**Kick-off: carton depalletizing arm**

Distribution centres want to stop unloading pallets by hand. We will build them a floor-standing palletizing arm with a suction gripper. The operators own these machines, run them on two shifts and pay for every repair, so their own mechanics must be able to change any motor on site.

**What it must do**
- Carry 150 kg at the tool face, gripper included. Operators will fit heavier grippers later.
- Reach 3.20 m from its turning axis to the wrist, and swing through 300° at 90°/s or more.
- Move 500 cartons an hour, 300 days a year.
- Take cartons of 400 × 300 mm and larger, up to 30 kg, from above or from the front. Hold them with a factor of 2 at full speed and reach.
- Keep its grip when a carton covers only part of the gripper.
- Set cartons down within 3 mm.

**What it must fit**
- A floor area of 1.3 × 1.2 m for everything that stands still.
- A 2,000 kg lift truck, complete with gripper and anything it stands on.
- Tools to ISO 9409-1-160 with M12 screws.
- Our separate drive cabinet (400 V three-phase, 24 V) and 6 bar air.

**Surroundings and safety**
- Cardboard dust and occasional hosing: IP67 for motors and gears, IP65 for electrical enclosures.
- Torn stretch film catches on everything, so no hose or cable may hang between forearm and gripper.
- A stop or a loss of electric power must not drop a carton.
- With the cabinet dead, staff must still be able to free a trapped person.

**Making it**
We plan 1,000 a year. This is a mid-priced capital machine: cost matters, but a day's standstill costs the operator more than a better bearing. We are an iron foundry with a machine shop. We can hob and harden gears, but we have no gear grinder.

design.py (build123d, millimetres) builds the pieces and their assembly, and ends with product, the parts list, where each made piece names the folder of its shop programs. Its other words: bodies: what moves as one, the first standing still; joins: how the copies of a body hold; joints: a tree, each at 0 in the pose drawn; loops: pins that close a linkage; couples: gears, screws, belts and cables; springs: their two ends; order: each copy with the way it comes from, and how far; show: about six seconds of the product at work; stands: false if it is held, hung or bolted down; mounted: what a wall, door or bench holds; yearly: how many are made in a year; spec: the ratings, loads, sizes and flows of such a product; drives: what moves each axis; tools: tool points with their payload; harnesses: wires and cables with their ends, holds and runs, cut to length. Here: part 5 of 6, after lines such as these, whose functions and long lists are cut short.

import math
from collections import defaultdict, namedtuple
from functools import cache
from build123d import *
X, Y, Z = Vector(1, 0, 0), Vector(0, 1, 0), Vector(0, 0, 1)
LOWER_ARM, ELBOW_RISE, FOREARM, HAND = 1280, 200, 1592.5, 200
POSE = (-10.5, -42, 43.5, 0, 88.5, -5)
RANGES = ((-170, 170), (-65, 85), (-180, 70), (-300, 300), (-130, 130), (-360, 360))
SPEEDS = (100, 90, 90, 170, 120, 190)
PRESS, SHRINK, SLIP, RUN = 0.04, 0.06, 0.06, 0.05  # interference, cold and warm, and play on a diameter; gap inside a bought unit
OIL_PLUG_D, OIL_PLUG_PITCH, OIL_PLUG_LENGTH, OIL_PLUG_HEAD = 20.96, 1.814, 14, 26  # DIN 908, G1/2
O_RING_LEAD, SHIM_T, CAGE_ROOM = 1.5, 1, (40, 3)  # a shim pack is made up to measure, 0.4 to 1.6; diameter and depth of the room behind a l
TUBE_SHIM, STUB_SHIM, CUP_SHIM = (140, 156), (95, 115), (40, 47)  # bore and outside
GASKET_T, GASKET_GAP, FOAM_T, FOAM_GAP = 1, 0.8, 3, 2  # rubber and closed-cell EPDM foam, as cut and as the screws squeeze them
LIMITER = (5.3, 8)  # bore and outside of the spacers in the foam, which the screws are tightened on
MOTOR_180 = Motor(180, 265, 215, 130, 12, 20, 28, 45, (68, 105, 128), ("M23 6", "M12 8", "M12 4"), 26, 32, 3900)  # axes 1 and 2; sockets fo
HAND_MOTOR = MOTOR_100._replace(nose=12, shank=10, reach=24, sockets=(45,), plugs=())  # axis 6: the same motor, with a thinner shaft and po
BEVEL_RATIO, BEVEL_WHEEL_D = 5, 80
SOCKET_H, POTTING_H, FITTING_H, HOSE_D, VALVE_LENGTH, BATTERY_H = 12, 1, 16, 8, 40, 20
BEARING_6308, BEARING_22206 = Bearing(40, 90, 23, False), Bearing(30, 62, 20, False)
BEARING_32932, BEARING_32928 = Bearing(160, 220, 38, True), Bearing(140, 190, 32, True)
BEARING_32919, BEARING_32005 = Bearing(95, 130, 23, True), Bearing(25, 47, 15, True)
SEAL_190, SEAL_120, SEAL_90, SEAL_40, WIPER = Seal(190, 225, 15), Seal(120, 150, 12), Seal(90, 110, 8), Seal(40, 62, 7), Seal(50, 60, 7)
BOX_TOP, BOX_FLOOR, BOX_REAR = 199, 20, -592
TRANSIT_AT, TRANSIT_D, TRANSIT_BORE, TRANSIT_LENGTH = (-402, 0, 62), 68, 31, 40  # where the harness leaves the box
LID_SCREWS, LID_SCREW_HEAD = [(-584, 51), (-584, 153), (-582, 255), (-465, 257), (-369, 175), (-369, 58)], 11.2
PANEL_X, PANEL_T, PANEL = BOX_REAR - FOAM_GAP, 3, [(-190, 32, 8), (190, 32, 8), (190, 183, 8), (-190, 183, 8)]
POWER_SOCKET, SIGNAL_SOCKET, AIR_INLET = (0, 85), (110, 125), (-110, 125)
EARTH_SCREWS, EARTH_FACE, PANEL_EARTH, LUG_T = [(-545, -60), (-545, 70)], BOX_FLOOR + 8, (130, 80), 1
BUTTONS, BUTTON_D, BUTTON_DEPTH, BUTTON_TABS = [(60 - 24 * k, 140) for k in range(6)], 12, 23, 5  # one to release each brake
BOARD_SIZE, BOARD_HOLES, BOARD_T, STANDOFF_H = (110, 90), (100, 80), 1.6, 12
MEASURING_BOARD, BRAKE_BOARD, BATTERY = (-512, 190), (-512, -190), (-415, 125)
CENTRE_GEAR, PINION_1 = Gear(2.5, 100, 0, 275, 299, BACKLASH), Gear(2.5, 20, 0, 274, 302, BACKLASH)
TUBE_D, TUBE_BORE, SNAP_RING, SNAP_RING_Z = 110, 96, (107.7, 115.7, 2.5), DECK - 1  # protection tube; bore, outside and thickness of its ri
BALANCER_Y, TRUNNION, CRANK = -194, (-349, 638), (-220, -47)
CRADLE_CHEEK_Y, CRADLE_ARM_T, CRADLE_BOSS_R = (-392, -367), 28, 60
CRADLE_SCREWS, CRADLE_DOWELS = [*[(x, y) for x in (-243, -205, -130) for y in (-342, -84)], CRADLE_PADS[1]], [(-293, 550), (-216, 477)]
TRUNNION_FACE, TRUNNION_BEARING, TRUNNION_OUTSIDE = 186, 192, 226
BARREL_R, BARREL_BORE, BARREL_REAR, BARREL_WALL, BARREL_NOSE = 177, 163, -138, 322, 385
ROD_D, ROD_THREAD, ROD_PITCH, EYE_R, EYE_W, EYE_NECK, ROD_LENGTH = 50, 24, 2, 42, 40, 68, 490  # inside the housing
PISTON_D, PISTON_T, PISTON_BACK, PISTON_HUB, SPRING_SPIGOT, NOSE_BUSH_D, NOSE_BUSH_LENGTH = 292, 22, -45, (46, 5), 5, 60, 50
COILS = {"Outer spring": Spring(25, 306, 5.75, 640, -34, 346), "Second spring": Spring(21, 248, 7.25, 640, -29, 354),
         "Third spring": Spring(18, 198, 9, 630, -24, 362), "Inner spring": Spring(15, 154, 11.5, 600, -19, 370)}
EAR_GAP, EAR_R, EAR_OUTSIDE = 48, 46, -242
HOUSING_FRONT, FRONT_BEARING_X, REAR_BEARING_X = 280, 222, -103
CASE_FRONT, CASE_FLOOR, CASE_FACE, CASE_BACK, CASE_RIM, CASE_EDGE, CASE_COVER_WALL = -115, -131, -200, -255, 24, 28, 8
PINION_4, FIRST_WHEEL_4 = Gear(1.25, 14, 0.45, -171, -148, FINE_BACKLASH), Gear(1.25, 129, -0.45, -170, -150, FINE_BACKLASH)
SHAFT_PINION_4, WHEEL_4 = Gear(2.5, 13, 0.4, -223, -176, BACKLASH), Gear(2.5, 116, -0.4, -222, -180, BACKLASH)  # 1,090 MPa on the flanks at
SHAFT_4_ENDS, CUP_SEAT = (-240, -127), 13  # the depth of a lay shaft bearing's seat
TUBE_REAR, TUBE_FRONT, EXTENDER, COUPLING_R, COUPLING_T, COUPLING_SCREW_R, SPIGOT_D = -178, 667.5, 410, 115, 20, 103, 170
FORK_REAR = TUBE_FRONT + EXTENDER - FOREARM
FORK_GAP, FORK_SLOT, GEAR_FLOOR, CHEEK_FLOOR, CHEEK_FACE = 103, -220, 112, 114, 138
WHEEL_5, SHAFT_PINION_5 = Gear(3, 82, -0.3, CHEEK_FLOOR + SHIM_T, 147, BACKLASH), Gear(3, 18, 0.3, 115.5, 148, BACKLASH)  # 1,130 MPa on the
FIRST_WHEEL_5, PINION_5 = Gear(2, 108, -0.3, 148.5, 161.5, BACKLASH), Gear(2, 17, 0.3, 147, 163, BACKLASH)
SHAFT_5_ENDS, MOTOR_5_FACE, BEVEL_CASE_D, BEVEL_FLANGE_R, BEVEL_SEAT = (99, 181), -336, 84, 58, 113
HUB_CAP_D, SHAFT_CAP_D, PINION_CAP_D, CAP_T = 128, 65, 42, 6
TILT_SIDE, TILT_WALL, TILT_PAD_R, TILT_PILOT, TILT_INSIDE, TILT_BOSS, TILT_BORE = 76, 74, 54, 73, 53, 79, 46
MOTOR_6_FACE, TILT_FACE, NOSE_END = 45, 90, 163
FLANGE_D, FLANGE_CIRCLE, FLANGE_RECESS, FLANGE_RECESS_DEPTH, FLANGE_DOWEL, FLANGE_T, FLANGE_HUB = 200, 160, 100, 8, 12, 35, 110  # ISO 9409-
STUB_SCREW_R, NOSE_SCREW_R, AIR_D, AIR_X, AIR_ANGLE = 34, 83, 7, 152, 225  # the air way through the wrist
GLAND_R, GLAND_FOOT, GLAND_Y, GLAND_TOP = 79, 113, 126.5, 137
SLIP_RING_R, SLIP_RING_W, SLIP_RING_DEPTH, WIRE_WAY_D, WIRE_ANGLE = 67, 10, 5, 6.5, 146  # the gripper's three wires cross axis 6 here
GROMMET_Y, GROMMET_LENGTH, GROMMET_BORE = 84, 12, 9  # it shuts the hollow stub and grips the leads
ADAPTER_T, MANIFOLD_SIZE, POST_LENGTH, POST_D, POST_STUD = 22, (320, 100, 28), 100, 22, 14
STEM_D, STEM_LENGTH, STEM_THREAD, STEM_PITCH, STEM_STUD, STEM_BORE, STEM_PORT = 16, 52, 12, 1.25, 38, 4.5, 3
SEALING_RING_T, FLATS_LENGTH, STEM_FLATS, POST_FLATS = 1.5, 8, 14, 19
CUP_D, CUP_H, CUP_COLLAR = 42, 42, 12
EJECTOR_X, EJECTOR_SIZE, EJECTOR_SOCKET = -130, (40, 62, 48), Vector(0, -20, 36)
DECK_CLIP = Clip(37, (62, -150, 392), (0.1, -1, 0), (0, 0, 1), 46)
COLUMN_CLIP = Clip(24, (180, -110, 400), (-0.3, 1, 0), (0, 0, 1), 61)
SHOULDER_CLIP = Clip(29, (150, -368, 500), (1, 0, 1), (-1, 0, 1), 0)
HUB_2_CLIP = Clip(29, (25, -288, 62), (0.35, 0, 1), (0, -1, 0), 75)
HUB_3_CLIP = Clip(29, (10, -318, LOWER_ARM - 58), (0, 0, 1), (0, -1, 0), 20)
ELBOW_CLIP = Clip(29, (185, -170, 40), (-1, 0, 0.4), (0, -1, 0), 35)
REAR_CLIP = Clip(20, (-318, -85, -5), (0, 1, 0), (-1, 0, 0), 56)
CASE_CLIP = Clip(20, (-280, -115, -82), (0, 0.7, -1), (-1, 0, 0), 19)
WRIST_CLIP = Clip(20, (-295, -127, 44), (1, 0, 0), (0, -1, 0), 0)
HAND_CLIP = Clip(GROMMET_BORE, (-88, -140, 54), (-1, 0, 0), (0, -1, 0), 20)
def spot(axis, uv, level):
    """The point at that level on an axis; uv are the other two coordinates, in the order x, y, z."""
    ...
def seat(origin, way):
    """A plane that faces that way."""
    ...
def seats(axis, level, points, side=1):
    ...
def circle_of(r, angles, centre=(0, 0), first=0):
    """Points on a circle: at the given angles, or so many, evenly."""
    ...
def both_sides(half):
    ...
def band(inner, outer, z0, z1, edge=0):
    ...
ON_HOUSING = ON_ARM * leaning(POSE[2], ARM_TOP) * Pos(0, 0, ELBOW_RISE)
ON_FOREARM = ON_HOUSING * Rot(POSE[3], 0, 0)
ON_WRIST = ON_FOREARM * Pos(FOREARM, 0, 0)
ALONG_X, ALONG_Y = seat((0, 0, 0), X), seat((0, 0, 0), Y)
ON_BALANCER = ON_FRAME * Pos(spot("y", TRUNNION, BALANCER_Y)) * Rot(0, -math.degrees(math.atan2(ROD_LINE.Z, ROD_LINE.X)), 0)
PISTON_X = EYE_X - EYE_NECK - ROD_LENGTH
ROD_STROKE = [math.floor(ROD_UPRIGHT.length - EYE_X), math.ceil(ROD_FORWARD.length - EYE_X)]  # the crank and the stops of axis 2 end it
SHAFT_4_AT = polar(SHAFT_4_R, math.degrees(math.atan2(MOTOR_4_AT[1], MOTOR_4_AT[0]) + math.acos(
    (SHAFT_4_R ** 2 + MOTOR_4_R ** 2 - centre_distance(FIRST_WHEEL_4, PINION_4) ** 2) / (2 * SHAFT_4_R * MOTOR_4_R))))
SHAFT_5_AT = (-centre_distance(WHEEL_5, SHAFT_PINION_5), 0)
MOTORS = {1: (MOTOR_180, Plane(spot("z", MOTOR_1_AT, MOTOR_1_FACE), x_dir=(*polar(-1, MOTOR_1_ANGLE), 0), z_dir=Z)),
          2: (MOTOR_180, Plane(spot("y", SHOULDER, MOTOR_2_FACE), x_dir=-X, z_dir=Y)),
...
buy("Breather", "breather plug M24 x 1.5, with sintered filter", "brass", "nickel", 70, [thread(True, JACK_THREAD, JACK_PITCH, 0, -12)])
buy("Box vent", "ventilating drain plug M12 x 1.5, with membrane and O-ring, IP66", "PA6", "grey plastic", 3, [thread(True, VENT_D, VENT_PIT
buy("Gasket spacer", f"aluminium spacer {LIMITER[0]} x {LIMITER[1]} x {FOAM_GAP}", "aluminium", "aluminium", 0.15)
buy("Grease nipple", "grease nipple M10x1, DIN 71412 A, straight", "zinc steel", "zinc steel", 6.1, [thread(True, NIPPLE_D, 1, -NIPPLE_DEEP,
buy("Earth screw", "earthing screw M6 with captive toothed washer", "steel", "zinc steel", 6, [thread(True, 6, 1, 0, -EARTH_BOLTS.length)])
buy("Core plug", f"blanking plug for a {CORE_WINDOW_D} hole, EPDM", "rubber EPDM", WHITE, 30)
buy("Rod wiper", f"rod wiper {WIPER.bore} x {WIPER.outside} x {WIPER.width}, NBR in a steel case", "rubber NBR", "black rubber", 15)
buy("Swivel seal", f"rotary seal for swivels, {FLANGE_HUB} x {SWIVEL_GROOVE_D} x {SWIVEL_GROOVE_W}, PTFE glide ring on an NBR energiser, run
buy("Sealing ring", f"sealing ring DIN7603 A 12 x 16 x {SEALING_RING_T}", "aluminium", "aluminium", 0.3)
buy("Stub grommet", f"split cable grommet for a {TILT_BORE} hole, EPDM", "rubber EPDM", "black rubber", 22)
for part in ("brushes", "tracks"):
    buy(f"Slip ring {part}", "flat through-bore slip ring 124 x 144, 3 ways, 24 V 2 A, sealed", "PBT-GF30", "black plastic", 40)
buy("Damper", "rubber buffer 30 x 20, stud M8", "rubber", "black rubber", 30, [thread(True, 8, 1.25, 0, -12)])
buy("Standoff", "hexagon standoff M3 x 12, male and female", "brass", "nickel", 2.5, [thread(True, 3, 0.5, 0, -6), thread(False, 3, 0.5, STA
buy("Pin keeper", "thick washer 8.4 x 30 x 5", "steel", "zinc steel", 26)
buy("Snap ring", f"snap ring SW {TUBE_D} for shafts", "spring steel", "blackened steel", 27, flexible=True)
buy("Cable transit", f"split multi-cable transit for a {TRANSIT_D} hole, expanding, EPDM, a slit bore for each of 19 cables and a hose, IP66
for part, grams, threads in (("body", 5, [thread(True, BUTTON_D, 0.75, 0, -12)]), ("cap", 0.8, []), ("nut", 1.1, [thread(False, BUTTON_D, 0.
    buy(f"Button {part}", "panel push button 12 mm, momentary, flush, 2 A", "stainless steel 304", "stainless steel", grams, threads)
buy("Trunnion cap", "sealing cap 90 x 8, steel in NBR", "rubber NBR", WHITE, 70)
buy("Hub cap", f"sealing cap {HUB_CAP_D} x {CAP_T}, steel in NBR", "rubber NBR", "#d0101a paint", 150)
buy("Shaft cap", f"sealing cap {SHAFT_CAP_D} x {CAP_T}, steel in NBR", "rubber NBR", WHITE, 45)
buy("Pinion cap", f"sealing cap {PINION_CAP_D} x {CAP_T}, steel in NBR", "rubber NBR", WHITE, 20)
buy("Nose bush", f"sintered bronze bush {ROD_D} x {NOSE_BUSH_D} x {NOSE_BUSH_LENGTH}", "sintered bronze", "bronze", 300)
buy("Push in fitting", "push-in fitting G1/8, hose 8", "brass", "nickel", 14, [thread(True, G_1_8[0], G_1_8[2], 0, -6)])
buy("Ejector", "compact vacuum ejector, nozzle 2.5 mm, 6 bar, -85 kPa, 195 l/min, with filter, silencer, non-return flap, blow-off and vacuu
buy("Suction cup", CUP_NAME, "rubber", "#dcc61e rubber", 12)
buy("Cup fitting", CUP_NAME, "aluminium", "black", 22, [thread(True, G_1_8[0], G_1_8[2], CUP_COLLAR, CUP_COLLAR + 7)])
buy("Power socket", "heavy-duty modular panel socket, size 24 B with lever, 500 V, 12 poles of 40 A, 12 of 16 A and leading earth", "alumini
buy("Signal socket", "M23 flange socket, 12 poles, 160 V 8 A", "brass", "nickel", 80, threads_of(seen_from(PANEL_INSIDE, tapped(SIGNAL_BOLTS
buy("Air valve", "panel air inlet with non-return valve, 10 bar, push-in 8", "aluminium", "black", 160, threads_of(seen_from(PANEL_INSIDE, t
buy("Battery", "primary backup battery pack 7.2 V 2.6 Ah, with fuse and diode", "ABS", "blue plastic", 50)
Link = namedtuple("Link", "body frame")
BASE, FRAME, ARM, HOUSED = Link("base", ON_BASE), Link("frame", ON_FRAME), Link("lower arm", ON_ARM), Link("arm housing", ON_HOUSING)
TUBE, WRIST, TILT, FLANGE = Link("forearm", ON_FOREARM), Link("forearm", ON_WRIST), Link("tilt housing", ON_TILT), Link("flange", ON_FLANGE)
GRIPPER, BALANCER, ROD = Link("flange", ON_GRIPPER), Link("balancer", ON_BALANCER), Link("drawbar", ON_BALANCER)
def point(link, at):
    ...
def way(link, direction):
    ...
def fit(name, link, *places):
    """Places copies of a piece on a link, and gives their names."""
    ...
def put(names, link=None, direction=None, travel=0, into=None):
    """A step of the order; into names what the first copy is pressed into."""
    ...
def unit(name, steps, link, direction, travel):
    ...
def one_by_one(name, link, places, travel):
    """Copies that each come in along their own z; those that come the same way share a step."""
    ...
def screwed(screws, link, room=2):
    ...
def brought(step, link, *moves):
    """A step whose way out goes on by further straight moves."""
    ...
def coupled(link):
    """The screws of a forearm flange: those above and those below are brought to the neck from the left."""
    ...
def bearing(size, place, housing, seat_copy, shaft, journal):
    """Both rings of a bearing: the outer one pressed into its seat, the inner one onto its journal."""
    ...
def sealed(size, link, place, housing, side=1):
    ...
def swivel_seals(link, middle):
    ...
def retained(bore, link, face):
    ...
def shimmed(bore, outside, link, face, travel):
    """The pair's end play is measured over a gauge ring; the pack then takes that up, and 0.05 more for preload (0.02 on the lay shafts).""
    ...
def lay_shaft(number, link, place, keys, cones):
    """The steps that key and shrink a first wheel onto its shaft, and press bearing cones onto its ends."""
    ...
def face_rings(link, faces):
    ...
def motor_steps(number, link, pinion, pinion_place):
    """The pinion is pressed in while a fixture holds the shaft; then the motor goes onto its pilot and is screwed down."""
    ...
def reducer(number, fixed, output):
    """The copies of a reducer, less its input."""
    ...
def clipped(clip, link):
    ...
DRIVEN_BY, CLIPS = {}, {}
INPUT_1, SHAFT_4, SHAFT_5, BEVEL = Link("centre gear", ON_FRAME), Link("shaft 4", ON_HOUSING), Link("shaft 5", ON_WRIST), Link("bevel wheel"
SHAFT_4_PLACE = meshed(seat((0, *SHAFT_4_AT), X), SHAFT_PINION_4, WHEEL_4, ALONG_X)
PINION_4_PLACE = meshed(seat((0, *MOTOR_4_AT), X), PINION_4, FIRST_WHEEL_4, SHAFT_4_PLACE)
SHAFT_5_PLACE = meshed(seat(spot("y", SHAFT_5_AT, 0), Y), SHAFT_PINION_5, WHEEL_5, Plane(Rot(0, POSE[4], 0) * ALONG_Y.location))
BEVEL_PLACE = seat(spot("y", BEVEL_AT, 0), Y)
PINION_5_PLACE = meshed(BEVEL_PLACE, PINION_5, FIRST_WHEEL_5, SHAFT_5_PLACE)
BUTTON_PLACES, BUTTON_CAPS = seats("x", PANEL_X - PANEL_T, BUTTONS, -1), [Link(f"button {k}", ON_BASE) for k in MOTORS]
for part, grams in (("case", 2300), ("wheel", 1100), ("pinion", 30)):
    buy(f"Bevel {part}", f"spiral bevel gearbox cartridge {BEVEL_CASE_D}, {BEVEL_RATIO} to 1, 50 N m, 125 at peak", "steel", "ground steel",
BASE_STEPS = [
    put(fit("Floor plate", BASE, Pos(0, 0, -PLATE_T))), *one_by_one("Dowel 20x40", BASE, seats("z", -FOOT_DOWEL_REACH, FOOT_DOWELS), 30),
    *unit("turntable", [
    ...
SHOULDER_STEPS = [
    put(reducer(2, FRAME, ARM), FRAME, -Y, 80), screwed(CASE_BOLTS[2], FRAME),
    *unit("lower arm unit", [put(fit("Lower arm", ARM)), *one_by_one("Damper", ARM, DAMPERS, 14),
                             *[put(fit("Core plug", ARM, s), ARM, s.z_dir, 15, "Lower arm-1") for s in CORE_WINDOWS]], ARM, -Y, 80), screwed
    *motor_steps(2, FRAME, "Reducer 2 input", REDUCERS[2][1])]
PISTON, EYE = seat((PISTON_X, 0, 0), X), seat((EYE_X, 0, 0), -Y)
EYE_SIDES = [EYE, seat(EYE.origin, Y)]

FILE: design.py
BALANCER_STEPS = [
    put(fit("Cradle", FRAME), FRAME, Z, 40), brought(screwed(CRADLE_BOLTS, FRAME, 120), FRAME, -X * 400),
    *one_by_one("Dowel 16x30", FRAME, seats("y", CRADLE_CHEEK_Y[0] + 15, CRADLE_DOWELS, -1), 25),
    put(fit("Cradle arm", FRAME), FRAME, -Y, 30), screwed(CRADLE_ARM_BOLTS, FRAME),
    {"group": "balancer unit", "steps": [
        put(fit("Drawbar", ROD, PISTON)), put(fit("Piston", ROD, PISTON), ROD, -X, 60), put(fit("Drawbar nut", ROD, seat((PISTON_X - PISTON_T, 0, 0), -X)), ROD, -X, 35),
        put([fit(name, ROD, PISTON.offset(coil.rear))[0] for name, coil in COILS.items()], ROD, X, 570),  # a press holds them until the cover is on, then the jack screw
        *unit("spring case", [put(fit("Balancer housing", BALANCER)), *unit("guide", [
            put(fit("Guide tube", BALANCER, ALONG_X)),
            *[put(fit("Nose bush", BALANCER, seat((x, 0, 0), side)), ROD, side, 65, "Guide tube-1") for x, side in zip(BUSH_SEATS, (X, -X))],
            put(fit("Rod wiper", BALANCER, ALONG_X.offset(BARREL_NOSE - WIPER.width)), ROD, X, 15, "Guide tube-1")], ROD, X, 230)], ROD, X, 660),
        put(fit("Balancer cover", BALANCER), ROD, -X, 30), screwed(BARREL_BOLTS, BALANCER), put(fit("Rod eye", ROD, EYE), ROD, X, 35),
        retained(BEARING_22206.outside, ROD, EYE_SIDES[1].offset(BEARING_22206.width / 2)),
        put(bearing(BEARING_22206, EYE.offset(-BEARING_22206.width / 2), ROD, "Rod eye-1", ARM.body, "Eye pin-1"), ROD, -Y, 35),
        retained(BEARING_22206.outside, ROD, EYE.offset(BEARING_22206.width / 2)),
        *[sealed(SEAL_40, ROD, seat(s.offset(EYE_W / 2 - 1).origin, -s.z_dir), "Rod eye-1", -1) for s in EYE_SIDES],
        *one_by_one("Eye spacer", Link(ARM.body, ON_BALANCER), EYE_SIDES, 15)]},
    put(["@balancer unit"], BALANCER, -X, 750)]
TRUNNION_CLOSING = []  # after both bearings, as each is pressed on with the anvil on the other pin's end
for number, (side, arm) in enumerate(((Y, "Cradle-1"), (-Y, "Cradle arm-1")), 1):
    outward, held = seat((0, 0, 0), side), Link(FRAME.body, ON_BALANCER)
    BALANCER_STEPS += [put(fit("Trunnion pin", BALANCER, outward), BALANCER, side, 65),
                       put(bearing(BEARING_6308, outward.offset(TRUNNION_BEARING), held, arm, BALANCER.body, f"Trunnion pin-{number}"), BALANCER, side, 40)]
    TRUNNION_CLOSING += [retained(BEARING_6308.outside, held, outward.offset(TRUNNION_HEAD)),
                         put(fit("Trunnion cap", held, outward.offset(TRUNNION_OUTSIDE - 8)), BALANCER, side, 15, arm)]
BALANCER_STEPS += [*TRUNNION_CLOSING, put(fit("Eye pin", ARM, seat(spot("y", CRANK, 0), Y)), ARM, -Y, 100, "Lower arm-1"),
                   put(fit("Pin keeper", ARM, EYE_PIN_BOLT.seats[0].offset(-EYE_PIN_BOLT.grip)), ARM, -Y, 20), screwed(EYE_PIN_BOLT, ARM),
                   *one_by_one("Grease nipple", ARM, seats("y", EAR_OUTSIDE, [CRANK], -1), 15), *one_by_one("Breather", BALANCER, [JACK], 20)]

# The taper bearings of lay shafts and stubs come apart: each cone is pressed onto its shaft, and each cup into its casting, before the two meet
CUPS_4, CONES_4 = zip(*[bearing(BEARING_32005, seat((x, *SHAFT_4_AT), inward), HOUSED, casting, SHAFT_4.body, "Axis 4 shaft-1")
                        for x, inward, casting in zip(SHAFT_4_ENDS[::-1], (-X, X), ("Arm housing-1", "Gear case cover-1"))])
ELBOW_STEPS = [
    *unit("upper arm", [
        put(fit("Arm housing", HOUSED)),
        put(bearing(BEARING_32932, ALONG_X.offset(FRONT_BEARING_X), HOUSED, "Arm housing-1", TUBE.body, "Forearm tube-1"), HOUSED, X, 70),
        sealed(SEAL_190, HOUSED, seat((HOUSING_FRONT - 2, 0, 0), -X), "Arm housing-1", -1),
        put(fit("Forearm tube", TUBE, ALONG_X), HOUSED, X, 470),
        put(bearing(BEARING_32928, seat((REAR_BEARING_X, 0, 0), -X), HOUSED, "Arm housing-1", TUBE.body, "Forearm tube-1"), HOUSED, -X, 110),
        put([CUPS_4[0]], HOUSED, -X, 90), *unit("lay shaft 4", lay_shaft(4, SHAFT_4, SHAFT_4_PLACE, KEYS_4, [(CONES_4[0], X)]), HOUSED, -X, 90),
        shimmed(*TUBE_SHIM, TUBE, seat((HUB_4_END + SHIM_T, 0, 0), -X), 90),
        put(fit("Axis 4 wheel", TUBE, ALONG_X), HOUSED, -X, 120), screwed(WHEEL_4_BOLTS, TUBE),
        put([CONES_4[1]], HOUSED, -X, 30),  # it overlaps the wheel's teeth, so it goes on after the wheel, warmed to 120 C
        *one_by_one("Dowel 8x24", HOUSED, seats("x", CASE_FACE + 12, CASE_DOWELS, -1), 20),
        *unit("cover 4", [put(fit("Gear case cover", HOUSED)), shimmed(*CUP_SHIM, HOUSED, seat((SHAFT_4_ENDS[0] - SHIM_T, *SHAFT_4_AT), X), 80),
                          put([CUPS_4[1]], HOUSED, X, 80)], HOUSED, -X, 80), screwed(CASE_COVER_BOLTS, HOUSED),
        sealed(SEAL_90, HOUSED, ALONG_X.offset(CASE_BACK - 5), "Gear case cover-1", -1), *one_by_one("Oil plug", HOUSED, CASE_PLUGS, 30),
        put(reducer(3, HOUSED, ARM), HOUSED, -Y, 90), screwed(CASE_BOLTS[3], HOUSED), *one_by_one("Oil plug", HOUSED, ELBOW_PLUGS, 30),
        *clipped(ELBOW_CLIP, HOUSED), *clipped(REAR_CLIP, HOUSED), *clipped(CASE_CLIP, HOUSED)], HOUSED, Y, 90),
    screwed(OUTPUT_BOLTS[3], ARM),
    *motor_steps(3, HOUSED, "Reducer 3 input", REDUCERS[3][1]), *motor_steps(4, HOUSED, "Axis 4 pinion", PINION_4_PLACE),
    put(fit("Arm extender", TUBE, ALONG_X.offset(TUBE_FRONT)), TUBE, X, 20), *coupled(Link(TUBE.body, ON_FOREARM * Pos(TUBE_FRONT, 0, 0)))]

STUB_CUPS, STUB_CONES = zip(*[bearing(BEARING_32919, seat(side * (CHEEK_FLOOR - BEARING_32919.width), side), WRIST, "Wrist fork-1", TILT.body, stub)
                              for side, stub in ((Y, "Axis 5 wheel-1"), (-Y, "Hollow stub-1"))])
ONTO_WHEEL, ONTO_STUB = ([shimmed(*STUB_SHIM, TILT, seat(side * (CHEEK_FLOOR + SHIM_T), -side), 50), put([cone], TILT, -side, 50)] for side, cone in zip((Y, -Y), STUB_CONES))
CUPS_5, CONES_5 = zip(*[bearing(BEARING_32005, seat(spot("y", SHAFT_5_AT, y), inward), WRIST, casting, SHAFT_5.body, "Axis 5 shaft-1")
                        for y, inward, casting in zip(SHAFT_5_ENDS, (Y, -Y), ("Wrist fork-1", "Wrist gear cover-1"))])
WRIST_STEPS = [
    *unit("wrist", [
        put(fit("Wrist fork", WRIST)),
        *[step for side, cup in zip((Y, -Y), STUB_CUPS) for step in (
            sealed(SEAL_90, WRIST, seat(side * (CHEEK_FLOOR - BEARING_32919.width - SEAL_90.width - 1), side), "Wrist fork-1"), put([cup], WRIST, side, 60))],
        put([CUPS_5[0]], WRIST, Y, 50),
        *unit("hand", [
            put(fit("Tilt housing", TILT)), *face_rings(TILT, TILT_RINGS), put(reducer(6, TILT, FLANGE), TILT, X, 90),
            *unit("nose", [put(fit("Nose ring", TILT, ALONG_X)), swivel_seals(TILT, ALONG_X.offset(AIR_X)), *face_rings(TILT, NOSE_RINGS),
                           *one_by_one("Slip ring brushes", TILT, [ALONG_X.offset(NOSE_END - SLIP_RING_DEPTH)], 15),
                           *one_by_one("Air plug", TILT, [AIR_PLUG.offset(-0.5)], 10)], TILT, X, 70),
            screwed(CASE_BOLTS[6], TILT),
            *unit("flange unit", [put(fit("Tool flange", FLANGE, ALONG_X)), *one_by_one("Slip ring tracks", FLANGE, [SLIP_RING_BACK], 15),
                                  *one_by_one("Dowel 12x24", GRIPPER, [seat((FLANGE_CIRCLE / 2, 0, 14), -Z)], 20)], TILT, X, 40), screwed(OUTPUT_BOLTS[6], FLANGE),
            *motor_steps(6, TILT, "Reducer 6 input", REDUCERS[6][1])], TILT, Z, 320),
        *unit("wheel 5", [put(fit("Axis 5 wheel", TILT, ALONG_Y)), *ONTO_WHEEL, *one_by_one("Dowel 8x24", TILT, seats("y", TILT_PILOT + 12, WHEEL_5_DOWELS, -1), 20)], TILT, Y, 80),
        screwed(WHEEL_5_BOLTS, TILT),
        *unit("stub", [put(fit("Hollow stub", TILT, seat((0, 0, 0), -Y))), *ONTO_STUB], TILT, -Y, 80), screwed(STUB_BOLTS, TILT),
        put(fit("Stub grommet", TILT, seat((0, -GROMMET_Y, 0), -Y)), TILT, -Y, 60, "Hollow stub-1"),
        *unit("gland", [put(fit("Air gland", WRIST, seat((0, 0, 0), -Y))), swivel_seals(WRIST, ALONG_Y.offset(-GLAND_Y)),
                        *one_by_one("Push in fitting", WRIST, [AIR_FITTING], 30)], WRIST, -Y, 40), screwed(GLAND_BOLTS, WRIST),
        *one_by_one("Bevel shim", WRIST, [CARTRIDGE_SEAT], 40),
        *unit("bevel cartridge", [put(fit("Bevel case", WRIST, BEVEL_PLACE) + fit("Bevel wheel", BEVEL, BEVEL_PLACE)),
                                  put(fit("Axis 5 pinion", BEVEL, PINION_5_PLACE), WRIST, Y, 70, "Bevel wheel-1")], WRIST, Y, 150), screwed(BEVEL_BOLTS, WRIST),
        *unit("lay shaft 5", lay_shaft(5, SHAFT_5, SHAFT_5_PLACE, KEYS_5, zip(CONES_5, (-Y, Y))), WRIST, Y, 70),
        *one_by_one("Dowel 8x24", WRIST, seats("y", CHEEK_FACE - 14, CHEEK_DOWELS), 20),
        *unit("cover 5", [put(fit("Wrist gear cover", WRIST)), shimmed(*CUP_SHIM, WRIST, seat(spot("y", SHAFT_5_AT, SHAFT_5_ENDS[1] + SHIM_T), -Y), 60),
                          put([CUPS_5[1]], WRIST, -Y, 60)], WRIST, Y, 60),
        screwed(CHEEK_BOLTS[1], WRIST), screwed(BLANKING_BOLTS, WRIST), *one_by_one("Oil plug", WRIST, CHEEK_PLUGS, 40),
        *[put(fit(name, WRIST, CAP_SEATS[d].offset(1 - CAP_T)), WRIST, Y, 15, "Wrist gear cover-1") for name, d in (("Hub cap", HUB_CAP_D), ("Shaft cap", SHAFT_CAP_D), ("Pinion cap", PINION_CAP_D))],
        *one_by_one("Motor shim", WRIST, [MOTOR_5_SEAT], 200), *motor_steps(5, WRIST, "Bevel pinion", ALONG_X)], WRIST, X, 30),
    *coupled(Link(TUBE.body, ON_WRIST * Pos(FORK_REAR, 0, 0)))]

HARNESS_STEPS = [
    put(fit("Cable bracket", FRAME), FRAME, -Y, 120), screwed(BRACKET_BOLTS, FRAME),
    *clipped(SHOULDER_CLIP, FRAME), *clipped(HUB_2_CLIP, ARM), *clipped(HUB_3_CLIP, ARM), *clipped(HAND_CLIP, WRIST), *clipped(WRIST_CLIP, WRIST),
    put(fit("Wrist cable gasket", WRIST, seat((0, -CHEEK_FACE, 0), -Y)), WRIST, -Y, 60), put(fit("Wrist cable cover", WRIST), WRIST, -Y, 60), screwed(CHEEK_BOLTS[-1], WRIST),
    put(fit("Lid gasket", BASE, Pos(0, 0, BOX_TOP - FOAM_GAP)), BASE, Z, 20), *one_by_one("Gasket spacer", BASE, seats("z", BOX_TOP - FOAM_GAP, both_sides(LID_SCREWS)), 10),
    put(fit("Box lid", BASE, Pos(0, 0, BOX_TOP)), BASE, Z, 20), *one_by_one("Lid screw", BASE, LID_BOLTS.seats, 20)]

CUP_PLACES = seats("z", CUP_PLATE_UNDER - STEM_LENGTH - CUP_COLLAR, CUPS)
GRIPPER_STEPS = [
    *face_rings(FLANGE, FLANGE_RINGS), put(fit("Gripper adapter", GRIPPER), GRIPPER, -Z, 20), screwed(ADAPTER_BOLTS, GRIPPER),
    *unit("manifold unit", [put(fit("Manifold", GRIPPER)), *one_by_one("Port plug", GRIPPER, SIDE_PORTS, 12), *one_by_one("Gallery plug", GRIPPER, END_PORTS + WIDE_SIDE_PORTS, 14),
                            *face_rings(GRIPPER, MANIFOLD_RINGS), put(fit("Ejector", GRIPPER, Pos(EJECTOR_X, 0, -ADAPTER_T)), GRIPPER, Z, 20), screwed(EJECTOR_BOLTS, GRIPPER)], GRIPPER, -Z, 60),
    screwed(MANIFOLD_BOLTS, GRIPPER), put(fit("Post", GRIPPER, *seats("z", MANIFOLD_UNDER - POST_LENGTH, POSTS)), GRIPPER, -Z, 20),
    *one_by_one("Sealing ring", GRIPPER, seats("z", CUP_LID_TOP + SEALING_RING_T, POSTS, -1), 35),
    *unit("cup frame", [put(fit("Cup plate", GRIPPER, Pos(0, 0, CUP_PLATE_TOP))), put(fit("Channel lid", GRIPPER, Pos(0, 0, CUP_PLATE_TOP)), GRIPPER, Z, 10),
                        *one_by_one("Sealing ring", GRIPPER, seats("z", CUP_PLATE_UNDER, CUPS, -1), 10), put(fit("Cup stem", GRIPPER, *seats("z", CUP_PLATE_UNDER, CUPS)), GRIPPER, -Z, 45),
                        *one_by_one("Sealing ring", GRIPPER, seats("z", CUP_LID_TOP, CUPS), 30), *one_by_one("Stem nut", GRIPPER, seats("z", CUP_LID_TOP + SEALING_RING_T, CUPS), 30)], GRIPPER, -Z, 55),
    *one_by_one("Sealing ring", GRIPPER, seats("z", CUP_PLATE_UNDER, POSTS, -1), 18), *one_by_one("Post nut", GRIPPER, seats("z", CUP_PLATE_UNDER - SEALING_RING_T, POSTS, -1), 18),
    put(fit("Cup fitting", GRIPPER, *CUP_PLACES) + fit("Suction cup", GRIPPER, *CUP_PLACES), GRIPPER, -Z, 15)]  # last, as a socket for the post nuts doesn't pass between the cups

for d, length, holders in ((8, 24, ["Arm housing-1"] * 2 + ["Axis 5 wheel-1"] * 4 + ["Wrist fork-1"] * 2), (20, 40, ["Floor plate-1"] * 2),
                           (12, 24, ["Tool flange-1"]), (16, 30, ["Cradle-1"] * 2)):
    PIECES[f"Dowel {d}x{length}"] = {"bought": f"ISO2338 {d}x{length}"}
    JOINS += [[f"Dowel {d}x{length}-{k}", holder, "press"] for k, holder in enumerate(holders, 1)]
JOINS += [["Guide tube-1", "Balancer housing-1", "press"], ["Channel lid-1", "Cup plate-1", "glue"], ["Slip ring brushes-1", "Nose ring-1", "glue"], ["Slip ring tracks-1", "Tool flange-1", "glue"],
          *[[ring, holder, "snap"] for ring, holder in (("Snap ring-1", "Protection tube-1"), ("Circlip 62-1", "Rod eye-1"), ("Circlip 62-2", "Rod eye-1"),
                                                        ("Circlip 90-1", "Cradle-1"), ("Circlip 90-2", "Cradle arm-1"))]]


# ======== Joints and drives

AXES = [(BASE, FRAME, Z), (FRAME, ARM, Y), (ARM, Link(HOUSED.body, ON_HOUSING * Pos(0, 0, -ELBOW_RISE)), Y), (HOUSED, TUBE, X), (WRIST, TILT, Y), (TILT, FLANGE, X)]
CARRIED_BY = {1: FRAME, 2: FRAME, 3: HOUSED, 4: HOUSED, 5: WRIST, 6: TILT}

STAGES = {1: [(CENTRE_GEAR, PINION_1)], 4: [(WHEEL_4, SHAFT_PINION_4), (FIRST_WHEEL_4, PINION_4)], 5: [(WHEEL_5, SHAFT_PINION_5), (FIRST_WHEEL_5, PINION_5)]}


def hinge(name, on, link, place, **more):
    return {"name": name, "type": "hinge", "on": on.body, "moves": link.body, "at": point(link, place.origin), "axis": way(link, place.z_dir), **more}


def drive(number):
    """Motor torque through the stages (97% each) and the reducer (85%), up to the reducer's rating."""
    torque = MOTORS[number][0].torque * math.prod(0.97 * wheel.teeth / pinion.teeth for wheel, pinion in STAGES.get(number, [])) * (0.97 * BEVEL_RATIO if number == 5 else 1)
    if number in REDUCERS:
        torque = min(0.85 * torque * REDUCERS[number][0].ratio, REDUCERS[number][0].torque)
    return {"joint": f"axis {number}", "by": DRIVEN_BY[number], "rated": round(torque), "peak": round(2.5 * torque), "speed": SPEEDS[number - 1], "brake": True}


def geared(follows, driver, stage, between):
    return {"follows": follows, "drive": driver, "ratio": -stage[0].teeth / stage[1].teeth, "between": between}


JOINTS = [*[hinge(f"axis {k + 1}", on, link, seat((0, 0, 0), axis), range=[end - POSE[k] for end in RANGES[k]]) for k, (on, link, axis) in enumerate(AXES)],
          *[hinge(f"motor {k}", link, Link(f"motor {k}", link.frame), MOTORS[k][1]) for k, link in CARRIED_BY.items()],
          hinge("centre gear", FRAME, INPUT_1, REDUCERS[1][1]), hinge("shaft 4", HOUSED, SHAFT_4, SHAFT_4_PLACE.offset(SHAFT_PINION_4.z1)),
          hinge("shaft 5", WRIST, SHAFT_5, SHAFT_5_PLACE.offset(SHAFT_PINION_5.z1)), hinge("bevel wheel", WRIST, BEVEL, BEVEL_PLACE.offset(CHEEK_FLOOR)),
          hinge("balancer swing", FRAME, BALANCER, ALONG_Y),
          {**hinge("balancer stroke", BALANCER, ROD, ALONG_X.offset(BARREL_NOSE), range=ROD_STROKE), "type": "slide"},
          *[{**hinge(cap.body, BASE, cap, place, range=[-1.5, 0]), "type": "slide"} for cap, place in zip(BUTTON_CAPS, BUTTON_PLACES)]]
COUPLES = [*[{"follows": "centre gear" if k == 1 else f"motor {k}", "drive": f"axis {k}", "ratio": size.ratio * (1 if k == 2 else -1),
              "between": [f"Reducer {k} input-1", f"Reducer {k} carrier-1"], "unit": True} for k, (size, _) in REDUCERS.items()],
           geared("motor 1", "centre gear", STAGES[1][0], ["Axis 1 pinion-1", "Centre gear-1"]),
           geared("shaft 4", "axis 4", STAGES[4][0], ["Axis 4 shaft-1", "Axis 4 wheel-1"]), geared("motor 4", "shaft 4", STAGES[4][1], ["Axis 4 pinion-1", "Axis 4 first wheel-1"]),
           geared("shaft 5", "axis 5", STAGES[5][0], ["Axis 5 shaft-1", "Axis 5 wheel-1"]), geared("bevel wheel", "shaft 5", STAGES[5][1], ["Axis 5 pinion-1", "Axis 5 first wheel-1"]),
           {"follows": "motor 5", "drive": "bevel wheel", "ratio": -BEVEL_RATIO, "between": ["Bevel pinion-1", "Bevel wheel-1"], "unit": True}]
SPRINGS = [{"copy": f"{name}-1", "from": [ROD.body, point(ROD, (PISTON_X + coil.rear, 0, 0))], "to": [BALANCER.body, point(BALANCER, (coil.front, 0, 0))]} for name, coil in COILS.items()]


# ======== Wiring and air; the controller stands in a cabinet of its own, so all lines end at the socket panel
# Motors, three-phase to 400 V from the cabinet's six drives: power socket, then one of FEEDS to each motor; the screens are clamped in the shells at both ends.
# Earth, 6 mm2 from the power socket's leading contact to a bare boss of the base; a wire of its own bonds the panel.
# Brakes, 24 V 3.6 A from the cabinet's brake contactor: signal socket, brake board, 4 x 0.25 to each motor's brake plug; the same cable has its PTC, all six in one loop.
# Six guarded buttons on the socket panel release one brake each. Their 24 V is tapped ahead of the contactor and stays on after a stop; with the cabinet
# dead, any 24 V supply on pins 5 and 6 of the signal socket serves. On the board both feeds have a fuse of 5 A, and each brake one of 1.5 or 1 A.
# Measuring, 24 V 0.3 A and RS-485: signal socket, measuring board, three twisted pairs and the screen's drain wire to each resolver; the 7.2 V battery keeps the counts.
# Gripper, 24 V 0.15 A and IO-Link: signal socket, brake board, 3 x 0.25 to the wrist, the slip ring, the ejector. It sucks without current, so that a stop
# drops no carton, and reports the vacuum before the arm lifts. Its air, 6 bar, comes from the panel by one hose to the wrist.
# The lamps on the boards are for service, with the lid off. The cabinet has the mains fuses, and one of 1 A for the gripper.
# The stop buttons are on cabinet and pendant: they start the stopping ramp, which spares the cups. A safety timer then cuts the drives and opens the brake contactor
# (RELEASE), and the springs close the brakes.

# Cable, its cores for 105 degrees, and r.m.s. amps of a work cycle at full load; at its full standstill torque a motor takes 21, 21, 15, 6, 5 and 5 A.
FEEDS = {1: ("4x4", 14), 2: ("4x4", 18), 3: ("4x4", 14), 4: ("4x0.75", 5), 5: ("4x0.75", 5), 6: ("4x0.75", 5)}
PHASES = (("U", "brown"), ("V", "black"), ("W", "grey"), ("PE", "green-yellow"))
PHASE_PINS = {"M23 6": (1, 2, 6, 3), "M17 4": (1, 2, 3, 4)}  # the last is the insert's earth contact
TOOL_CORES = (("TOOL_24V", "brown", 0.15), ("TOOL_0V", "blue", 0.15), ("TOOL_LINK", "black", 0.02))
TOOL_PINS, M8_PINS = (7, 15, 8), (1, 3, 4)  # on the brake board; L+, L- and C/Q of a three-pole M8 plug, IEC 61076-2-104
PLUG_KINDS = ("motor", "resolver", "brake")
# Only the hand's fine leads twist with axis 5, from the grommet in the stub to a clip on the fork. They meet the arm's cables in four sealed plug pairs under the cable cover.
HAND_PLUGS = {"motor": ("M17 4", (-185, -131, 44)), "resolver": ("M12 8", (-185, -134, 65)), "brake": ("M8 4", (-185, -150, 44)), "tool": ("M8 3", (-185, -150, 58))}


def end(copy, by, link, at, out, **more):
    return {"on": copy, "by": by, "at": point(link, at), "out": way(link, out), **more}


def hold(clip, link):
    return {"by": CLIPS[clip], "at": point(link, clip.at), "along": way(link, clip.along)}


def breakout(link, at, along):
    return {"at": point(link, at), "along": way(link, along)}


def led(link, *points):
    return [point(link, p) for p in points]


def sleeved(*via):
    return {"via": list(via), "cover": "sleeve"}


def motor_ends(number):
    (motor, place), link = MOTORS[number], CARRIED_BY[number]
    return {f"{kind} {number}": end(DRIVEN_BY[number][0], plug, link, place.from_local_coords((motor.width / 2 + SOCKET_H, 0, z)), place.x_dir, row=way(link, X if number == 4 else place.y_dir),
                                    fitted_in_place=True, **({"exit": way(link, -Y)} if number == 4 else {})) for kind, plug, z in zip(PLUG_KINDS, motor.plugs, motor.sockets)}


def hand_plug(kind, out, mates, **more):
    plug, at = HAND_PLUGS[kind]
    return {"mates": mates, "body": WRIST.body, "by": plug, "at": point(WRIST, at), "out": way(WRIST, out), "row": way(WRIST, Z), "fitted_in_place": True, **more}


def cores_of(number):
    """Net, pin in the base, pin at the motor, colour and amps, for each of a motor's cables."""
    wrist, k = divmod(number - 1, 3)
    coil, columns, plug = (0.45, 8, "M17 4") if wrist else (0.75, 6, "M23 6")
    brake = [(f"BRAKE{number}", 1, "red", coil), ("BRAKE_0V", columns + 1, "grey", coil), (f"PTC{number - 1}", 2, "white", 0.01), (f"PTC{number}", columns + 2, "yellow", 0.01)]
    resolver = [("EXC", 1, "white"), ("GND", 13, "brown"), (f"SIN{number}_P", 2, "green"), (f"SIN{number}_N", 14, "yellow"), (f"COS{number}_P", 3, "grey"), (f"COS{number}_N", 15, "pink"), ("SCREEN", 4, "black")]
    return {"motor": [[f"{phase}{number}" if phase != "PE" else phase, str(4 * number - 4 + pin), str(to), colour, FEEDS[number][1] * (phase != "PE")]
                      for pin, ((phase, colour), to) in enumerate(zip(PHASES, PHASE_PINS[plug]), 1)],
            "resolver": [[net, str(4 * k + pin), str(to), colour, 0.02] for to, (net, pin, colour) in enumerate(resolver, 1)],
            "brake": [[net, str(2 * k + pin), str(to), colour, amps] for to, (net, pin, colour, amps) in enumerate(brake, 1)]}


def motor_cables(number):
    cores, group = cores_of(number), (number + 2) // 3
    return [{"kind": cable, "from": start, "to": f"{kind} {number}", "cores": cores[kind]} for kind, cable, start in (
        ("motor", f"{FEEDS[number][0]} screened robot cable 600 V", "power"), ("brake", f"{len(cores['brake'])}x0.25 robot cable", f"brakes {group}"),
        ("resolver", "7x0.14 screened robot cable", f"resolvers {group}"))]


HAND_CORES = cores_of(6)
HAND_LEADS = {core[0]: str(k) for k, core in enumerate([core for kind in PLUG_KINDS for core in HAND_CORES[kind]], 1)}
POTTED = MOTORS[6][1].from_local_coords((HAND_MOTOR.width / 2 + POTTING_H, 0, *HAND_MOTOR.sockets))
STUB_HOLD = breakout(TILT, (0, -GROMMET_Y - GROMMET_LENGTH / 2, 0), -Y)
HAND_LOOP = led(WRIST, (0, -130, 0), (16, -162, 8), (22, -170, 38), (-20, -156, 56))
HARNESSES = [
    {"name": "Arm", "after": CLIPS[WRIST_CLIP],
     "ends": {"power": end("Power socket-1", "heavy-duty 25", BASE, (PANEL_X + 14, *POWER_SOCKET), X, row=way(BASE, Y), amps=40),
              "earth": end("Base-1", "ring M6", BASE, (*EARTH_SCREWS[0], EARTH_FACE), X, row=way(BASE, Z)),
              "valve": end("Air valve-1", "fitting", BASE, (PANEL_X + VALVE_LENGTH, *AIR_INLET), X),
              "wrist air": end("Push in fitting-1", "fitting", WRIST, AIR_FITTING.offset(FITTING_H).origin, -X),
              **{f"brakes {k}": {"board": "Brake board-1", "ref": f"J{k + 1}"} for k in (1, 2)},
              **{f"resolvers {k}": {"board": "Measuring board-1", "ref": f"J{k + 2}", "keyed": "label"} for k in (1, 2)},
              **{name: plug for number in MOTORS for name, plug in motor_ends(number).items()},
              **{f"{kind} 6": hand_plug(kind, -X, f"Hand.{kind}") for kind in PLUG_KINDS}, "tool": hand_plug("tool", -X, "Brushes.tool")},
     "holds": {"base": {"by": "Cable transit-1", **breakout(BASE, Vector(TRANSIT_AT) + X * TRANSIT_LENGTH / 2, X)},
               "deck": hold(DECK_CLIP, FRAME), "column": hold(COLUMN_CLIP, FRAME), "shoulder": hold(SHOULDER_CLIP, FRAME),
               "hub 2": hold(HUB_2_CLIP, ARM), "hub 3": hold(HUB_3_CLIP, ARM), "elbow": hold(ELBOW_CLIP, HOUSED), "rear": hold(REAR_CLIP, HOUSED),
               "case": hold(CASE_CLIP, HOUSED), "wrist": hold(WRIST_CLIP, WRIST), "fork": breakout(HOUSED, (-215, -188, 75), (-1, 0, -0.3))},
     "runs": [["power", 145, "base"], ["earth", 135, *led(BASE, (-490, -50, 45)), "power"], ["valve", 220, *led(BASE, (-490, -70, 95)), "base"],
              ["brakes 1", 270, *led(BASE, (-520, -120, 95), (-490, -45, 70)), "base"], sleeved("brakes 2", 230, *led(BASE, (-482, -125, 85), (-465, -45, 68)), "base"),
              ["resolvers 1", 260, *led(BASE, (-512, 115, 90), (-490, 45, 70)), "base"], ["resolvers 2", 235, *led(BASE, (-482, 120, 88), (-465, 45, 68)), "base"],
              # A coil under the base takes most of the turn of axis 1 by winding up; the rest twists the stretch in the tube.
              ["base", 1150, *led(BASE, (-280, 25, 52), (-170, 125, 30), (-40, 190, 26), (75, 165, 26), (85, 75, 36), (28, 15, 85), (0, 0, 200), (-3, 12, 300), (13, -46, 384)), *led(FRAME, (52, -110, 392)), "deck"],
              sleeved("deck", 250, *led(FRAME, (135, -212, 395)), "column"),
              ["column", 235, *led(FRAME, (140, -62, 425), (75, -52, 465)), "motor 1"], ["column", 290, *led(FRAME, (145, -58, 440), (75, -55, 492)), "resolver 1"],
              ["column", 315, *led(FRAME, (150, -55, 452), (75, -55, 515)), "brake 1"],
              ["column", 600, *led(FRAME, (160, -10, 450), (85, 45, 590), (60, 70, 710), (95, 138, 775)), "motor 2"],
              ["column", 675, *led(FRAME, (160, 5, 440), (70, 55, 590), (45, 85, 710), (95, 172, 775)), "resolver 2"],
              ["column", 705, *led(FRAME, (160, 15, 435), (58, 62, 590), (35, 100, 710), (95, 195, 775)), "brake 2"],
              sleeved("deck", 300, *led(FRAME, (75, -290, 415)), "shoulder"),
              sleeved("shoulder", 410, *led(FRAME, (280, -368, 660)), "hub 2"),
              sleeved("hub 2", 1200, *led(ARM, (65, -288, 200), (75, -300, 650), (15, -318, 1080)), "hub 3"),
              sleeved("hub 3", 800, *led(HOUSED, (-25, -365, -135), (80, -385, -35), (225, -305, 0), (255, -208, 15)), "elbow"),
              sleeved("elbow", 420, *led(HOUSED, (0, -155, 95)), "fork"),
              sleeved("fork", 200, *led(HOUSED, (-295, -165, 25)), "rear"), sleeved("fork", 225, *led(HOUSED, (-285, -180, -10)), "case"),
              ["case", 240, *led(HOUSED, (-255, -70, -185)), "motor 3"], ["case", 285, *led(HOUSED, (-250, -40, -195)), "resolver 3"],
              ["case", 310, *led(HOUSED, (-245, -25, -195)), "brake 3"], ["case", 610, *led(HOUSED, (-255, -20, -225), (-112, 60, -215), (-92, 130, -195)), "brake 4"],
              ["case", 505, *led(HOUSED, (-255, -20, -205), (-130, 70, -200)), "motor 4"], ["case", 585, *led(HOUSED, (-255, -20, -215), (-100, 60, -205)), "resolver 4"],
              ["rear", 1765, *led(HOUSED, (-250, 0, 0), (500, 0, 0)), *led(WRIST, (-700, 0, 40), (-520, 0, 64), (-440, -50, 62), (-375, -105, 45)), "wrist"],
              ["wrist", 270, *led(WRIST, (-243, -132, 0), (-290, -150, -42), (-352, -152, -14)), "motor 5"],
              ["wrist", 325, *led(WRIST, (-235, -138, 0), (-305, -152, -52), (-378, -142, -14)), "resolver 5"],
              ["wrist", 362, *led(WRIST, (-230, -144, 0), (-315, -150, -60), (-398, -135, -14)), "brake 5"],
              ["wrist", 59, "motor 6"], ["wrist", 77, "resolver 6"], ["wrist", 90, "brake 6"], ["wrist", 90, "tool"],
              ["wrist", 212, "wrist air"]],
     "wires": [["PE", "power.25", "earth.1", "6 mm2 green-yellow"]],
     "cables": [*[cable for number in MOTORS for cable in motor_cables(number)], {"kind": "PU hose", "d": HOSE_D, "from": "valve", "to": "wrist air"},
                {"kind": "3x0.25 robot cable", "from": "brakes 2", "to": "tool",
                 "cores": [[net, str(pin), str(to), colour, amps] for pin, to, (net, colour, amps) in zip(TOOL_PINS, M8_PINS, TOOL_CORES)]}]},
    {"name": "Hand", "after": "Stub grommet-1",
     "ends": {"leads": end(DRIVEN_BY[6][0], "lead", TILT, POTTED, -Y, row=way(TILT, X), pitch=1),
              **{kind: hand_plug(kind, X, f"Arm.{kind} 6", after=CLIPS[WRIST_CLIP]) for kind in PLUG_KINDS}},
     "holds": {"stub": {"by": "Stub grommet-1", **STUB_HOLD}, "cheek": {**hold(HAND_CLIP, WRIST), "after": CLIPS[HAND_CLIP]}},
     "runs": [["leads", 40, "stub"], ["stub", 245, *HAND_LOOP, "cheek"], ["cheek", 50, "motor"], ["cheek", 61, "resolver"], ["cheek", 75, "brake"]],
     "wires": [*[[net, f"leads.{HAND_LEADS[net]}", f"{kind}.{pin}", f"{size} {colour}", amps]
                 for kind, size in (("motor", "0.75 mm2 PTFE 600 V"), ("brake", "AWG26 PTFE")) for net, _, pin, colour, amps in HAND_CORES[kind]],
               ["SCREEN", f"leads.{HAND_LEADS['SCREEN']}", "resolver.7", "AWG26 PTFE black", 0]],
     "cables": [{"kind": "2x0.08 screened robot cable", "from": "leads", "to": "resolver",
                 "cores": [[net, HAND_LEADS[net], pin, colour, amps] for net, _, pin, colour, amps in HAND_CORES["resolver"][k:k + 2]]} for k in (0, 2, 4)]},
    {"name": "Brushes", "after": "Stub grommet-1",
     "ends": {"slip ring": end("Slip ring brushes-1", "lead", TILT, WIRE_WAY[0], WIRE_WAY[1] - WIRE_WAY[0], row=way(TILT, Z), pitch=1),
              "tool": hand_plug("tool", X, "Arm.tool", after=CLIPS[WRIST_CLIP])},
     "holds": {"stub": {"by": "tape", "on": "Stub grommet-1", **STUB_HOLD}},  # taped in with the motor's leads, which they follow through the clip
     "runs": [{"via": ["slip ring", 188, *led(TILT, *WIRE_WAY[1:]), "stub"], "dressed": True}, ["stub", 336, *HAND_LOOP, *led(WRIST, HAND_CLIP.at), "tool"]],
     "wires": [[net, f"slip ring.{k}", f"tool.{pin}", f"AWG26 PTFE {colour}", amps] for k, (pin, (net, colour, amps)) in enumerate(zip(M8_PINS, TOOL_CORES), 1)]},
    {"name": "Tool", "after": "@manifold unit",
     "ends": {"slip ring": end("Slip ring tracks-1", "lead", FLANGE, (SLIP_RING_BACK.origin.X, *TOOL_WIRE_WAY), X, row=way(FLANGE, Z), pitch=1),
              "ejector": end("Ejector-1", "M8 3", GRIPPER, EJECTOR_SOCKET + (EJECTOR_X, 0, -ADAPTER_T), -Y, row=way(GRIPPER, X), exit=way(GRIPPER, -Z), fitted_in_place=True)},
     "runs": [["slip ring", 230, *led(GRIPPER, (*TOOL_WIRE_WAY[::-1], -ADAPTER_T), (-42, -64, -45), (-100, -58, -42)), "ejector"]],
     "cables": [{"kind": "3x0.14 robot cable", "from": "slip ring", "to": "ejector", "cores": [[net, str(k), str(pin), colour, amps] for k, (pin, (net, colour, amps)) in enumerate(zip(M8_PINS, TOOL_CORES), 1)]}]},
    {"name": "Bond", "after": CLIPS[WRIST_CLIP],
     "ends": {"base": end("Base-1", "ring M6", BASE, (*EARTH_SCREWS[1], EARTH_FACE), Y, row=way(BASE, Z)), "panel": end("Socket panel-1", "ring M6", BASE, (PANEL_X, *PANEL_EARTH), -Y, row=way(BASE, X))},
     "runs": [["base", 155, *led(BASE, (-535, 118, 62), (-555, 92, 85)), "panel"]], "wires": [["PE", "base.1", "panel.1", "4 mm2 green-yellow"]]},
    {"name": "Signals", "after": CLIPS[WRIST_CLIP],
     "ends": {"socket": end("Signal socket-1", "solder", BASE, (PANEL_X + 14, *SIGNAL_SOCKET), X,
                            pins={str(k): point(BASE, (PANEL_X + 14, *p)) for k, p in enumerate(circle_of(8, 12, SIGNAL_SOCKET), 1)}),
              "measuring": {"board": "Measuring board-1", "ref": "J1"}, "brakes": {"board": "Brake board-1", "ref": "J1"}},
     "runs": [{"via": ["socket", 140, *led(BASE, (-545, 150, 110)), "measuring"], "cover": "twisted"},
              sleeved("socket", 405, *led(BASE, (-525, 60, 150), (-525, -110, 160), (-545, -157, 110)), "brakes")],
     "wires": [[net, f"socket.{pin}", to, wire, amps] for pin, (net, to, wire, amps) in enumerate((
         ("+24V", "measuring.1", "AWG24 red", 0.3), ("GND", "measuring.2", "AWG24 black", 0.3), ("DATA_A", "measuring.3", "AWG24 green", 0.05), ("DATA_B", "measuring.4", "AWG24 yellow", 0.05),
         ("STEADY_24V", "brakes.1", "AWG18 red", 3.6), ("BRAKE_0V", "brakes.2", "AWG18 black", 3.6), ("RELEASE", "brakes.3", "AWG18 orange", 3.6), ("PTC0", "brakes.4", "AWG24 white", 0.01),
         ("PTC6", "brakes.5", "AWG24 grey", 0.01), *[(net, f"brakes.{pin}", f"AWG24 {colour}", amps) for pin, (net, colour, amps) in enumerate(TOOL_CORES, 6)]), 1)]},
    {"name": "Buttons", "after": CLIPS[WRIST_CLIP],
     "ends": {"board": {"board": "Brake board-1", "ref": "J4"},
              **{f"button {k}": end(f"Button body-{k}", "solder", BASE, place.offset(-BUTTON_DEPTH).origin, X, row=way(BASE, Y), pitch=BUTTON_TABS) for k, place in zip(MOTORS, BUTTON_PLACES)}},
     "holds": {"fan": breakout(BASE, (-505, -30, 140), (0.5, -1, 0))},
     "runs": [*[[f"button {k}", length, "fan"] for k, length in enumerate((125, 105, 90, 75, 75, 80), 1)], sleeved("fan", 270, *led(BASE, (-490, -180, 130)), "board")],
     "wires": [[net, f"button {k}.{pin}", f"board.{2 * k - 2 + pin}", f"AWG24 {colour}", 0.01] for k in MOTORS for pin, (net, colour) in enumerate(((f"KEY{k}", "white"), ("BRAKE_0V", "black")), 1)]},
    {"name": "Battery", "after": CLIPS[WRIST_CLIP],
     "ends": {"pack": end("Battery-1", "lead", BASE, (BATTERY[0], BATTERY[1] + 20, BOX_FLOOR + BATTERY_H), Z, row=way(BASE, X)), "board": {"board": "Measuring board-1", "ref": "J2"}},
     "runs": [["pack", 140, *led(BASE, (-445, 180, 80)), "board"]],
     "wires": [["VBAT", "pack.1", "board.1", "AWG24 red", 0.05], ["GND", "pack.2", "board.2", "AWG24 black", 0.05]]}]


def copies(name, piece):
    return [place * piece for place in PLACES[name]]


if __name__ == "__main__":
    assembly = Compound(children=[
        *copies("Floor plate", make_floor_plate()),  # Floor plate
        *copies("Dowel 20x40", dowel(20, 40)),  # Dowel 20x40
        *copies("Reducer 1 case", reducer_part(1, "case")),  # Reducer 1 case
        *copies("Reducer 1 seal", reducer_part(1, "seal")),  # Reducer 1 seal
        *copies("Reducer 1 o ring", reducer_part(1, "o-ring")),  # Reducer 1 o ring
        *copies("Reducer 1 bearing", reducer_part(1, "bearing")),  # Reducer 1 bearing
        *copies("Reducer 1 carrier", reducer_part(1, "carrier")),  # Reducer 1 carrier
        *copies("Reducer 1 input", reducer_part(1, "input")),  # Reducer 1 input
        *copies("Centre gear", make_centre_gear()),  # Centre gear
        *copies("Screw M8x25", cap_screw(8, 25)),  # Screw M8x25
        *copies("Frame", make_frame()),  # Frame
        *copies("Screw M16x140", cap_screw(16, 140)),  # Screw M16x140
        *copies("Protection tube", make_protection_tube()),  # Protection tube
        *copies("O ring 105", o_ring(TUBE_D / 2 - 1, 0)),  # O ring 105
        *copies("Snap ring", make_snap_ring()),  # Snap ring
        *copies("Stop pin", make_stop_pin()),  # Stop pin
        *copies("Stop pin screw", set_screw(8, 16)),  # Stop pin screw
        *copies("Base", make_base()),  # Base
        *copies("Shaft seal 120", lip_seal(SEAL_120)),  # Shaft seal 120
        *copies("Drain plug", set_screw(OIL_PLUG_D, 10)),  # Drain plug
        *copies("Screw M16x65", cap_screw(16, 65)),  # Screw M16x65
        *copies("Screw M24x45", cap_screw(24, 45)),  # Screw M24x45
        *copies("Standoff", hexagon(5.5, STANDOFF_H, 3, (3, 6))),  # Standoff
        *copies("Measuring board", make_measuring_board()),  # Measuring board
        *copies("Brake board", make_brake_board()),  # Brake board
        *copies("Screw M3x6", cap_screw(3, 6)),  # Screw M3x6
        *copies("Battery", make_battery()),  # Battery
        *copies("Screw M4x8", cap_screw(4, 8)),  # Screw M4x8
        *copies("Screw M6x10", cap_screw(6, 10)),  # Screw M6x10
        *copies("Cable transit", make_cable_transit()),  # Cable transit
        *copies("Panel gasket", make_panel_gasket()),  # Panel gasket
        *copies("Socket panel", make_socket_panel()),  # Socket panel
        *copies("Button body", button_part("body")),  # Button body
        *copies("Button cap", button_part("cap")),  # Button cap
        *copies("Button nut", button_part("nut")),  # Button nut
        *copies("Power socket", make_power_socket()),  # Power socket
        *copies("Screw M4x12", cap_screw(4, 12)),  # Screw M4x12
        *copies("Socket nut", hexagon(7, 3.2, 4)),  # Socket nut
        *copies("Earth screw", make_earth_screw()),  # Earth screw
        *copies("Earth nut", hexagon(10, 5.2, 6)),  # Earth nut
        *copies("Screw M4x10", cap_screw(4, 10)),  # Screw M4x10
        *copies("Signal socket", make_signal_socket()),  # Signal socket
        *copies("Air valve", make_air_valve()),  # Air valve
        *copies("Screw M5x12", cap_screw(5, 12)),  # Screw M5x12
        *copies("Button guard", make_button_guard()),  # Button guard
        *copies("Box vent", make_box_vent()),  # Box vent
        *copies("Gasket spacer", round_piece(band(LIMITER[0] / 2, LIMITER[1] / 2, 0, FOAM_GAP))),  # Gasket spacer
        *copies("Oil plug", make_oil_plug()),  # Oil plug
        *copies("Motor 180 case", motor_part(MOTOR_180, "case")),  # Motor 180 case
        *copies("Motor 180 stator", motor_part(MOTOR_180, "stator")),  # Motor 180 stator
        *copies("Motor 180 rotor", motor_part(MOTOR_180, "rotor")),  # Motor 180 rotor
        *copies("Motor 180 brake", motor_part(MOTOR_180, "brake")),  # Motor 180 brake
        *copies("Motor 180 resolver", motor_part(MOTOR_180, "resolver")),  # Motor 180 resolver
        *copies("Motor 180 o ring", motor_part(MOTOR_180, "o-ring")),  # Motor 180 o ring
        *copies("Axis 1 pinion", make_axis_1_pinion()),  # Axis 1 pinion
        *copies("Screw M12x35", cap_screw(12, 35)),  # Screw M12x35
        *copies("Cable clip 37", p_clip(37)),  # Cable clip 37
        *copies("Cable clip 24", p_clip(24)),  # Cable clip 24
        *copies("Reducer 2 case", reducer_part(2, "case")),  # Reducer 2 case
        *copies("Reducer 2 seal", reducer_part(2, "seal")),  # Reducer 2 seal
        *copies("Reducer 2 o ring", reducer_part(2, "o-ring")),  # Reducer 2 o ring
        *copies("Reducer 2 bearing", reducer_part(2, "bearing")),  # Reducer 2 bearing
        *copies("Reducer 2 carrier", reducer_part(2, "carrier")),  # Reducer 2 carrier
        *copies("Screw M12x55", cap_screw(12, 55)),  # Screw M12x55
        *copies("Lower arm", make_lower_arm()),  # Lower arm
        *copies("Damper", make_damper()),  # Damper
        *copies("Core plug", make_core_plug()),  # Core plug
        *copies("Screw M16x50", cap_screw(16, 50)),  # Screw M16x50
        *copies("Reducer 2 input", reducer_part(2, "input")),  # Reducer 2 input
        *copies("Cradle", make_cradle()),  # Cradle
        *copies("Dowel 16x30", dowel(16, 30)),  # Dowel 16x30
        *copies("Cradle arm", make_cradle_arm()),  # Cradle arm
        *copies("Screw M16x45", cap_screw(16, 45)),  # Screw M16x45
        *copies("Drawbar", make_drawbar()),  # Drawbar
        *copies("Piston", make_piston()),  # Piston
        *copies("Drawbar nut", hexagon(36, 21.5, ROD_THREAD)),  # Drawbar nut
        *copies("Outer spring", make_outer_spring()),  # Outer spring
        *copies("Second spring", make_second_spring()),  # Second spring
        *copies("Third spring", make_third_spring()),  # Third spring
        *copies("Inner spring", make_inner_spring()),  # Inner spring
        *copies("Balancer housing", make_balancer_housing()),  # Balancer housing
        *copies("Guide tube", make_guide_tube()),  # Guide tube
        *copies("Nose bush", round_piece(band(ROD_D / 2, (NOSE_BUSH_D + PRESS) / 2, 0, NOSE_BUSH_LENGTH, -1))),  # Nose bush
        *copies("Rod wiper", lip_seal(WIPER)),  # Rod wiper
        *copies("Balancer cover", make_balancer_cover()),  # Balancer cover
        *copies("Rod eye", make_rod_eye()),  # Rod eye
        *copies("Circlip 62", circlip(62)),  # Circlip 62
        *copies("Shaft seal 40", lip_seal(SEAL_40)),  # Shaft seal 40
        *copies("Bearing 30x62x20 outer", bearing_ring(BEARING_22206, outer=True)),  # Bearing 30x62x20 outer
        *copies("Bearing 30x62x20 inner", bearing_ring(BEARING_22206, outer=False)),  # Bearing 30x62x20 inner
        *copies("Eye spacer", make_eye_spacer()),  # Eye spacer
        *copies("Eye pin", make_eye_pin()),  # Eye pin
        *copies("Grease nipple", make_grease_nipple()),  # Grease nipple
        *copies("Breather", make_breather()),  # Breather
        *copies("Pin keeper", round_piece(band(4.2, 15, 0, 5))),  # Pin keeper
        *copies("Screw M8x16", cap_screw(8, 16)),  # Screw M8x16
        *copies("Bearing 40x90x23 outer", bearing_ring(BEARING_6308, outer=True)),  # Bearing 40x90x23 outer
        *copies("Bearing 40x90x23 inner", bearing_ring(BEARING_6308, outer=False)),  # Bearing 40x90x23 inner
        *copies("Trunnion pin", make_trunnion_pin()),  # Trunnion pin
        *copies("Circlip 90", circlip(90)),  # Circlip 90
        *copies("Trunnion cap", sealing_cap(BEARING_6308.outside, 8)),  # Trunnion cap
        *copies("Arm housing", make_arm_housing()),  # Arm housing
        *copies("Bearing 160x220x38 outer", bearing_ring(BEARING_32932, outer=True)),  # Bearing 160x220x38 outer
        *copies("Bearing 160x220x38 inner", bearing_ring(BEARING_32932, outer=False)),  # Bearing 160x220x38 inner
        *copies("Shaft seal 190", lip_seal(SEAL_190)),  # Shaft seal 190
        *copies("Forearm tube", make_forearm_tube()),  # Forearm tube
        *copies("Bearing 140x190x32 outer", bearing_ring(BEARING_32928, outer=True)),  # Bearing 140x190x32 outer
        *copies("Bearing 140x190x32 inner", bearing_ring(BEARING_32928, outer=False)),  # Bearing 140x190x32 inner
        *copies("Bearing 25x47x15 outer", bearing_ring(BEARING_32005, outer=True)),  # Bearing 25x47x15 outer
        *copies("Bearing 25x47x15 inner", bearing_ring(BEARING_32005, outer=False)),  # Bearing 25x47x15 inner
